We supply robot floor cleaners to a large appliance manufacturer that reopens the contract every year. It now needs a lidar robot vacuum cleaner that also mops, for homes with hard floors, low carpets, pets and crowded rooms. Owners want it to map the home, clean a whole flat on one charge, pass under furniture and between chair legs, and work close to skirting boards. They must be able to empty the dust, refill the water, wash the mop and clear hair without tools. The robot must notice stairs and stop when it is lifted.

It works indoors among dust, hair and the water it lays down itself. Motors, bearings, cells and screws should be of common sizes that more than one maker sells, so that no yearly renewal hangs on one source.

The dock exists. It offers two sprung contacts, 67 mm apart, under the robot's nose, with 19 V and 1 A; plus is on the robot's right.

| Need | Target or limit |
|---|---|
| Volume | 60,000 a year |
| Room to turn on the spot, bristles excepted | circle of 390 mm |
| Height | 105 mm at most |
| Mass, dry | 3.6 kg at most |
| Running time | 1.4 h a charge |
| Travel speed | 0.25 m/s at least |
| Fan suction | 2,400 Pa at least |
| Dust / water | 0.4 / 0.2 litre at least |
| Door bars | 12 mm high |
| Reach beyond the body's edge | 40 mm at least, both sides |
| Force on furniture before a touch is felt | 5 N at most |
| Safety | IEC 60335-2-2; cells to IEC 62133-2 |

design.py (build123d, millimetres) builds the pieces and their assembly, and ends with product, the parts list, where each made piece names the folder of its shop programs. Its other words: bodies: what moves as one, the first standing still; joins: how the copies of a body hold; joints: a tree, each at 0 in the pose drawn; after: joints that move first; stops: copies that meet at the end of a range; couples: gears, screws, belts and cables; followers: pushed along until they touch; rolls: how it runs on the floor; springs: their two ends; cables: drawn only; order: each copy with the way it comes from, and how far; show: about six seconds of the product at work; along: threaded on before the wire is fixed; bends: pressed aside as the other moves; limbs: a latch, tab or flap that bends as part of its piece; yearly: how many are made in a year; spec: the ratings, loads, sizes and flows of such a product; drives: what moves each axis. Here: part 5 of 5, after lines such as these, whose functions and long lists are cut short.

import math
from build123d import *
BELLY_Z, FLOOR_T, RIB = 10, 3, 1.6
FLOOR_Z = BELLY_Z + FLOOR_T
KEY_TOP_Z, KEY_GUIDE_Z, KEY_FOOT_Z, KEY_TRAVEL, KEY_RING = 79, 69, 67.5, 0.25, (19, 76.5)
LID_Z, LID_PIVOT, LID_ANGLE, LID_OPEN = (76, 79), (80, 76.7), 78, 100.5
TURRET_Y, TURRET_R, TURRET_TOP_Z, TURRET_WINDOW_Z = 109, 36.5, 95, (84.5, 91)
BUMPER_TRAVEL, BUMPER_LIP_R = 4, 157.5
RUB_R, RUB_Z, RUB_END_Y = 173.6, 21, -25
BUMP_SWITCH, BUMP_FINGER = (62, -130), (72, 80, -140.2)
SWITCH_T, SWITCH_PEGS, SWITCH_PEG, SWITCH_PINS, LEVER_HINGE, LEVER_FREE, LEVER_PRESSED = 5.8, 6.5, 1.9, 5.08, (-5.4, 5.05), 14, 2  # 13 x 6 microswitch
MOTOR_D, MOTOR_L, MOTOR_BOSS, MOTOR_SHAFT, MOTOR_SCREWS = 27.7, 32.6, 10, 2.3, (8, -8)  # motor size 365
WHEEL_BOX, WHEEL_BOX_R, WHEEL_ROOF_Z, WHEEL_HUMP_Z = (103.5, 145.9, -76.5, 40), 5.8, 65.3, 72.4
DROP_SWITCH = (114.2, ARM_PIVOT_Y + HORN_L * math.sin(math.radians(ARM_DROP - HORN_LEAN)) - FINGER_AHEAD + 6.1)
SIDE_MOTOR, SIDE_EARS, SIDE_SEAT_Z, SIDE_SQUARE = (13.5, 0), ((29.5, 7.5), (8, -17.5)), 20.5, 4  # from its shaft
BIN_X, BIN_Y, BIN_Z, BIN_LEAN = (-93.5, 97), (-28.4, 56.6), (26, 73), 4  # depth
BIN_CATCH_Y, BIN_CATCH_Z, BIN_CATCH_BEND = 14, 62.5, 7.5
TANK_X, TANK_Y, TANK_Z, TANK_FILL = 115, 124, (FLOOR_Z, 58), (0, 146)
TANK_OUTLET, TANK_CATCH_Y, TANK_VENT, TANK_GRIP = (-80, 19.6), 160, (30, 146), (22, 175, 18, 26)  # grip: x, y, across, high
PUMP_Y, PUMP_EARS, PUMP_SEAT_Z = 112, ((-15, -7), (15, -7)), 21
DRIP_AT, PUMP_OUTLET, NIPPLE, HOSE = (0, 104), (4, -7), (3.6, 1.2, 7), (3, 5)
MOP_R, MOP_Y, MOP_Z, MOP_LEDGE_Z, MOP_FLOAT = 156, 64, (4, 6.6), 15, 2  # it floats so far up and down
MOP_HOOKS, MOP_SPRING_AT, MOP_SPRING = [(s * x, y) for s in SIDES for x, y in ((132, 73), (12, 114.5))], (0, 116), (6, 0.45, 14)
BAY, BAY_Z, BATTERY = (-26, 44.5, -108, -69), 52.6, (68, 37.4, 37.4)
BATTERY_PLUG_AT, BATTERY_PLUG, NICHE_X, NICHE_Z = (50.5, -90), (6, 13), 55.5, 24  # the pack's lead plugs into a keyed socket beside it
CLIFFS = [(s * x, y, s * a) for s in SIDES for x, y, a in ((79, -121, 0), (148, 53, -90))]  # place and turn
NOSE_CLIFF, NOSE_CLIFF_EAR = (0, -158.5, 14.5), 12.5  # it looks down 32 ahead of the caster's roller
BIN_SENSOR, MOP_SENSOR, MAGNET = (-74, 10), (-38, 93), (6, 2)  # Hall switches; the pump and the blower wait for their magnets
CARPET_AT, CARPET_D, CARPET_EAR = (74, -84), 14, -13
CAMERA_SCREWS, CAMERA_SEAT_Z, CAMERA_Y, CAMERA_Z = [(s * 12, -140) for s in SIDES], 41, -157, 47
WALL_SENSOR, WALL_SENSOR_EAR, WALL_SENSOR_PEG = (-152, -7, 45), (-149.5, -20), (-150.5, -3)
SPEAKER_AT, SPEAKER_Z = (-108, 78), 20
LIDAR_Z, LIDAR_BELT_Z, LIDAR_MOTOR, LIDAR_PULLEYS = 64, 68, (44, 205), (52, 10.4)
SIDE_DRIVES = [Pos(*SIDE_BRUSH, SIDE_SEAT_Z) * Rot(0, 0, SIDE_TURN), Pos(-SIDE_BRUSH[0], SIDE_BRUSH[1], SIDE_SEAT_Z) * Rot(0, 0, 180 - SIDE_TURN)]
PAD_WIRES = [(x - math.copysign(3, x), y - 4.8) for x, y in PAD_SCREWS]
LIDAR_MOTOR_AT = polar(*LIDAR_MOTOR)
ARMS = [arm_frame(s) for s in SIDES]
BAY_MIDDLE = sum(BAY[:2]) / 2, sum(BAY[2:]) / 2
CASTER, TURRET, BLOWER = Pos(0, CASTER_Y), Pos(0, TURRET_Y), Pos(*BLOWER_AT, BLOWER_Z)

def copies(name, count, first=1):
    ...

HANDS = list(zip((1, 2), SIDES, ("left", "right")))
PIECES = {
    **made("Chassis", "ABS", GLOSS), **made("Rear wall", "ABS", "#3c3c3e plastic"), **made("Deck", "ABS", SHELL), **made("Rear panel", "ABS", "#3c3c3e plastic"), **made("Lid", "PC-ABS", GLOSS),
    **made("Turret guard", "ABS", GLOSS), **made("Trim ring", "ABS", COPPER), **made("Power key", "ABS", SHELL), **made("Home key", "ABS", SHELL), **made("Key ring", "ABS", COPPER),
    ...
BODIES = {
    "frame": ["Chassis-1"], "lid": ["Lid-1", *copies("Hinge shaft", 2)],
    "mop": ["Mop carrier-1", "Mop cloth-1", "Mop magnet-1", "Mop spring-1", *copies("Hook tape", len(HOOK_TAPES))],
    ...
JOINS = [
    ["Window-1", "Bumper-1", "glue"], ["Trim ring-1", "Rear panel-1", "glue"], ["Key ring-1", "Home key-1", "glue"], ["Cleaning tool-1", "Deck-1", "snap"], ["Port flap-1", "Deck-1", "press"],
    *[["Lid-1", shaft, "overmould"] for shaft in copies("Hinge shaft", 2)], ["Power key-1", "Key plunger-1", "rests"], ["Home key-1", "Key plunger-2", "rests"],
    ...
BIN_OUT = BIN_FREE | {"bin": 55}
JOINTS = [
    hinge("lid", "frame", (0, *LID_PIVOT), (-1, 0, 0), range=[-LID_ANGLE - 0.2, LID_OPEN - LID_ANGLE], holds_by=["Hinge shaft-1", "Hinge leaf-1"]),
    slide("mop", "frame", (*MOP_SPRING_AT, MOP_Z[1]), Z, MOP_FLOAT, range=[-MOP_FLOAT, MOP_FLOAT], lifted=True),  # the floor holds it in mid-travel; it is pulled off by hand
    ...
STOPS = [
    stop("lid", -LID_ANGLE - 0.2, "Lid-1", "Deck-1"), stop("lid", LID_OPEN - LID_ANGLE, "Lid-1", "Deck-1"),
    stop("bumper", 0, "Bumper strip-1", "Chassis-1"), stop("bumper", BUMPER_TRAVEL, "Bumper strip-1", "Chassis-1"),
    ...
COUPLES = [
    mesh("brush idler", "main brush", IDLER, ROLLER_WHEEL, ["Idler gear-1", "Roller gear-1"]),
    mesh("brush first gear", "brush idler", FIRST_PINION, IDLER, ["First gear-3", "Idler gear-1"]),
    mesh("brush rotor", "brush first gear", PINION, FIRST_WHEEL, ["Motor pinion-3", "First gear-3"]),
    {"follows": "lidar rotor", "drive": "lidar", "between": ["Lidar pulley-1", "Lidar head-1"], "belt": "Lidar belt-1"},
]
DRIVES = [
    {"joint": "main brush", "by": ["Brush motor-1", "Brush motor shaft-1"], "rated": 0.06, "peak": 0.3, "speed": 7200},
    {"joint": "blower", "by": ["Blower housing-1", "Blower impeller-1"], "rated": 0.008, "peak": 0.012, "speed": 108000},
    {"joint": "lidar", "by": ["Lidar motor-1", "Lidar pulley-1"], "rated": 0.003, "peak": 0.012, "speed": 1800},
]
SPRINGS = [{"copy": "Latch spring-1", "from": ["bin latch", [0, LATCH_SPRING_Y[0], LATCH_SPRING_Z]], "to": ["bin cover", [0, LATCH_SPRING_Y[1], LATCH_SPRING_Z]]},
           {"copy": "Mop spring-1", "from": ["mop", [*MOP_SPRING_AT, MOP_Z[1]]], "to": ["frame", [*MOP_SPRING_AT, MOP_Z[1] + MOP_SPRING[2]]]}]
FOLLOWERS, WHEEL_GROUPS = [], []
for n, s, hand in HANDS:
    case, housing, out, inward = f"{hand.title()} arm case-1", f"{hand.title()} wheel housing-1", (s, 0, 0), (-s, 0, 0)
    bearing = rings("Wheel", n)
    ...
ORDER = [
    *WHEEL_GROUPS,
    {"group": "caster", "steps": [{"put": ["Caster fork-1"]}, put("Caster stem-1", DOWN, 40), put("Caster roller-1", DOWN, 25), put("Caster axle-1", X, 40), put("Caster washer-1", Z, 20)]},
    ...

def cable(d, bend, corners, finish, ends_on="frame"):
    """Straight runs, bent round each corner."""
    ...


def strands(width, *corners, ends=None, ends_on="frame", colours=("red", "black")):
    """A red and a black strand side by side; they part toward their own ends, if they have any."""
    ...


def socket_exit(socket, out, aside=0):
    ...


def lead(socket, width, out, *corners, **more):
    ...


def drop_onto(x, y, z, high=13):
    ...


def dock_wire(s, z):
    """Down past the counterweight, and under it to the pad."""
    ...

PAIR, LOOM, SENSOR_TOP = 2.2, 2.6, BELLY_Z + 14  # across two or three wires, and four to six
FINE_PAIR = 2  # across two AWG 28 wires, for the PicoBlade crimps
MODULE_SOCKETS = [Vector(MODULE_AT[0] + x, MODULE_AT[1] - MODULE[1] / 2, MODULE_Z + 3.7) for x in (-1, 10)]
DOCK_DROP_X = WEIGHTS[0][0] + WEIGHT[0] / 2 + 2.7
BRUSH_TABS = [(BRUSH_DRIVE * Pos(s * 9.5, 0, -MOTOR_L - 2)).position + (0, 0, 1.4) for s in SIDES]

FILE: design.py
CABLES = [
    *lead("battery", 3.2, 9, (89, -89, 48), (89, -90, 28), (BATTERY_PLUG_AT[0] + BATTERY_PLUG[0] / 2, BATTERY_PLUG_AT[1], NICHE_Z + 3.9)),
    *[cable(1.3, 4, [(BAY_MIDDLE[0] + BATTERY[0] / 2, BATTERY_PLUG_AT[1] + y, FLOOR_Z + 1.6), *drop_onto(BATTERY_PLUG_AT[0], BATTERY_PLUG_AT[1] + y, NICHE_Z - 5, -4.4)], f"{colour} rubber") for y, colour in ((-2, "red"), (2, "black"))],  # the ways from the front: plus twice, thermistor, minus twice
    cable(1.3, 4, [*socket_exit("dock", 9, 1), (DOCK_DROP_X, -143, 48), *dock_wire(1, 40)], "black rubber"),  # pin 2, ground, to the left pad
    cable(1.3, 4, [*socket_exit("dock", 7, -1), (38, -146, 53), (30, PAD_WIRES[0][1], 54), *dock_wire(-1, 54)], "red rubber"),  # pin 1, plus, to the right pad
    *lead("main brush", PAIR, 9, (-90, -111, 56), (-72, -108, 55), (-34, -107, 55), BRUSH_TABS[1], ends=BRUSH_TABS, ends_on="brush frame", colours=("black", "red")),  # the EH has pin 1, plus, on its other side
    *lead("blower", LOOM, 9, (94, -42, 66), (103.8, -28, 69.5), (103.8, 41, 69.5), (104, 66, 58), *[(BLOWER * Pos(x, 15.5, z)).position for x, z in ((24, 29), (6, 31))]),
    *lead("lidar", LOOM, 9, (-94, -42, 66.5), (-103.8, -28, 69.5), (-103.8, 42, 69.5), (-102, 77, 57), (-22, 75, 57), (-8, TURRET_Y - 24.5, LIDAR_Z - 7)),
    *strands(1.8, (-8, TURRET_Y - 21.3, LIDAR_Z - 7), (-17, 88, 57), (LIDAR_MOTOR_AT[0] + 12.2, TURRET_Y + LIDAR_MOTOR_AT[1], LIDAR_Z - 11)),
    *lead("vision", LOOM, 18, (40, -150, 57), (62, -137, 47), MODULE_SOCKETS[1] - (0, 12, 0), MODULE_SOCKETS[1]),
    *strands(1.8, *[(30, y, CAMERA_SEAT_Z + 3.5) for y in (-148, -140.5)], (56, -139, 40), MODULE_SOCKETS[0] - (0, 14, 0), MODULE_SOCKETS[0]),
    *lead("carpet", PAIR, 9, (70, -130, 29), (69, -98, 29), (*CARPET_AT, SENSOR_TOP)),
    *lead("nose cliff", PAIR, 9, *drop_onto(*NOSE_CLIFF[:2], NOSE_CLIFF[2] + 14, 28)),
    *lead("bin", PAIR, 13, (-88.6, -41, 62), (-89, -39, 42), (-89, -4, 20), (BIN_SENSOR[0] - 9, -2, 20), (BIN_SENSOR[0] - 2, BIN_SENSOR[1] - 4, 20)),
    *lead("mop", PAIR, 10, (-96, -44, 66), (-96.6, -31, 23.5), (-96.6, 63, 23.5), (-96, 80, 36), (-48, 85, 36), (*MOP_SENSOR, SENSOR_TOP)),
    *lead("wall", PAIR, 9, (-118, -100, 60), (-147.6, -75, 58), (-151, -45, 58), *drop_onto(*WALL_SENSOR[:2], WALL_SENSOR[2] + 4.5, 8.5)),
    *lead("left rear cliff", PAIR, 15, (94, -37, 60), (94, -37, 19), (94, 58.5, 19), (CLIFFS[1][0] - 4.5, 58.5, 19)),
    *lead("right rear cliff", PAIR, 12, (-100, -39, 62), (-100, -36, 21), (-100, 58.5, 21), (CLIFFS[3][0] + 4.5, 58.5, 19)),
    *lead("speaker", FINE_PAIR, 15, (-97, -36, 58), (-97, -36, 16), (-97, 46, 16), *[(SPEAKER_AT[0], SPEAKER_AT[1] - y, SPEAKER_Z - 3.2) for y in (21, 9.5)]),
    *lead("pump", PAIR, 18, (-92, -34, 55), (-93, -33, 20), (-93, 53, 20), (-95, 76, 25), (TANK_OUTLET[0] - 7.7, PUMP_Y - 33, TANK_OUTLET[1] + 3)),
]
for n, s, hand in HANDS:
    drop_tabs = [(s * (DROP_SWITCH[0] - x), DROP_SWITCH[1] + 5, WHEEL_ROOF_Z + SWITCH_T / 2) for x in (0, SWITCH_PINS)]
    bumper_tabs = [(s * (BUMP_SWITCH[0] - x), BUMP_SWITCH[1] + 4, RUB_Z + 0.6) for x in (0, SWITCH_PINS)]
    motor_tabs = [(SIDE_DRIVES[n - 1] * Pos(SIDE_MOTOR[0], s * y, 35.5)).position for y in (8, -8)]
    CABLES += [
        *lead(f"{hand} wheel", LOOM, 11, (s * 91, -76.5 + s * 2.5, 48), (ARMS[n - 1] * Pos(-11, 0, -MOTOR_L - 3.5)).position, ends_on=f"{hand} arm"),
        *lead(f"{hand} drop", FINE_PAIR, 10, (s * 100, -58, 67.5), (s * 100, DROP_SWITCH[1] + 7, 68.2), drop_tabs[0], ends=drop_tabs),
        *lead(f"{hand} side brush", PAIR, 16, motor_tabs[0], ends=motor_tabs),
        *lead(f"{hand} bumper", FINE_PAIR, 13, (s * 60, -129.5, 33), bumper_tabs[0], ends=bumper_tabs),
        *lead(f"{hand} front cliff", PAIR, 10, *drop_onto(*CLIFFS[2 * n - 2][:2], SENSOR_TOP)),
    ]

product = {
    "name": "Lidar robot vacuum cleaner with mop",
    "yearly": 60000,
    "pieces": PIECES, "bodies": BODIES, "joins": JOINS, "joints": JOINTS, "stops": STOPS, "couples": COUPLES, "followers": FOLLOWERS, "springs": SPRINGS, "drives": DRIVES,
    "limbs": [{"name": "cover catch", "of": "Bin cover-1", "box": [[BIN_X[1] - 1, BIN_CATCH_Y - 8, BIN_CATCH_Z - 5], [BIN_X[1] + 3, BIN_CATCH_Y + 8, BIN_Z[1] - 0.5]],
               "at": [BIN_X[1] + 0.8, BIN_CATCH_Y, BIN_Z[1]], "axis": [0, -1, 0], "range": [0, BIN_CATCH_BEND], "after": BIN_OUT},
              *[{"name": f"mop hook {k}", "of": "Mop carrier-1", "box": [[x - 1 - (x > 0), y - 4.2, MOP_Z[1] + 0.2], [x + 1 + (x < 0), y + 4.2, MOP_LEDGE_Z + 7]], "at": [x - math.copysign(1.1, x), y, MOP_Z[1]],
                 "axis": [0, -math.copysign(1, x), 0], "range": [0, 4]} for k, (x, y) in enumerate(MOP_HOOKS, 1)]],
    "rolls": {"along": [0, -1, 0], "wheels": [["left wheel", "Tyre-1"], ["right wheel", "Tyre-2"], ["caster roller", "Caster roller-1"]]},
    "bends": [["Inlet boot-1", "Dust bin-1"]] + [[tuft, other] for tuft in copies("Side brush bristles", 6) for other in ("Brush guard-1", *copies("Roller blade", 2), *copies("Roller bristles", 2))],
    # Rails. VBAT: the battery, 14.4 V, 2.3 A in use, 3.1 A at full suction, fused at 6.3 A; it comes with its thermistor through the socket in its bay and a five-way XH plug.
    # Dock: 19 V, 1 A from the two pads, by a 2 A fuse and a diode. A BQ24650 charges by itself with 0.8 A to 16.8 V +-0.6 %, precharges a flat pack and watches its thermistor.
    # 5 V: TPS5430, 3 A, from VBAT or the dock by a diode each; the power key or the dock starts it, and the controller holds it on. A P-FET cuts lidar and vision module off on the dock.
    # 3.3 V: AMS1117 from 5 V, 0.8 A. Keyed plugs: JST EH, 3 A a pin, for the main brush; Molex PicoBlade, 1 A, for the drop and bumper switches and the speaker; JST PH, 2 A, for all other leads.
    # Wheel motors: a DRV8871 bridge each, limited to 1.1 A; Hall encoders on timer inputs; six-way leads "left wheel" and "right wheel".
    # Main brush, side brushes, pump and lidar motor: an AO3400A switch and a flyback diode each; leads of the same names. Shunts stop the main brush at 2 A and a side brush, which has a PTC fuse too, at 0.3 A.
    # Blower: its own driver on VBAT, 1.5 A, with a PWM line, pulled low, and a speed line; lead "blower". Lidar: 5 V and a serial line; lead "lidar".
    # Vision module: 5 V and a serial line; lead "vision", and a lead to the camera. Speaker: PAM8302A; lead "speaker".
    # Five cliff sensors, wall and carpet sensors: 3.3 V, analogue inputs. Bumper and drop switches, Hall switches of bin and mop: inputs with pull-ups. The power key and the drop switches stop all drives. No brakes.
    "cables": CABLES,
    "order": ORDER,
    "show": [
        {"move": {"lid": -LID_ANGLE}, "seconds": 1.2},
        {"move": {"power key": KEY_TRAVEL}, "seconds": 0.2},
        {"move": {"power key": 0, "lidar": 360, "blower": 720}, "seconds": 0.6},
        {"move": {"roll": 400, "lidar": 1440, "blower": 3600, "main brush": 1440, "left side brush": 1080, "right side brush": 1080}, "seconds": 2.6, "steady": True},
        {"move": {"bumper": BUMPER_TRAVEL}, "seconds": 0.2},
        {"move": {"bumper": 0, "roll": 250, "lidar": 2160, "blower": 5400, "main brush": 2160, "left side brush": 1440, "right side brush": 1440}, "seconds": 1.2},
    ],
    "spec": {"grams": 3200, "volts": 14.4, "watts": 33, "run_hours": 1.4,
             "flows": [{"of": "water", "bar": 0.1, "in": [TANK_OUTLET[0], TANK_Y + 1.5, TANK_OUTLET[1]], "out": [*DRIP_AT, BELLY_Z + 1], "bore": 1}]},
}
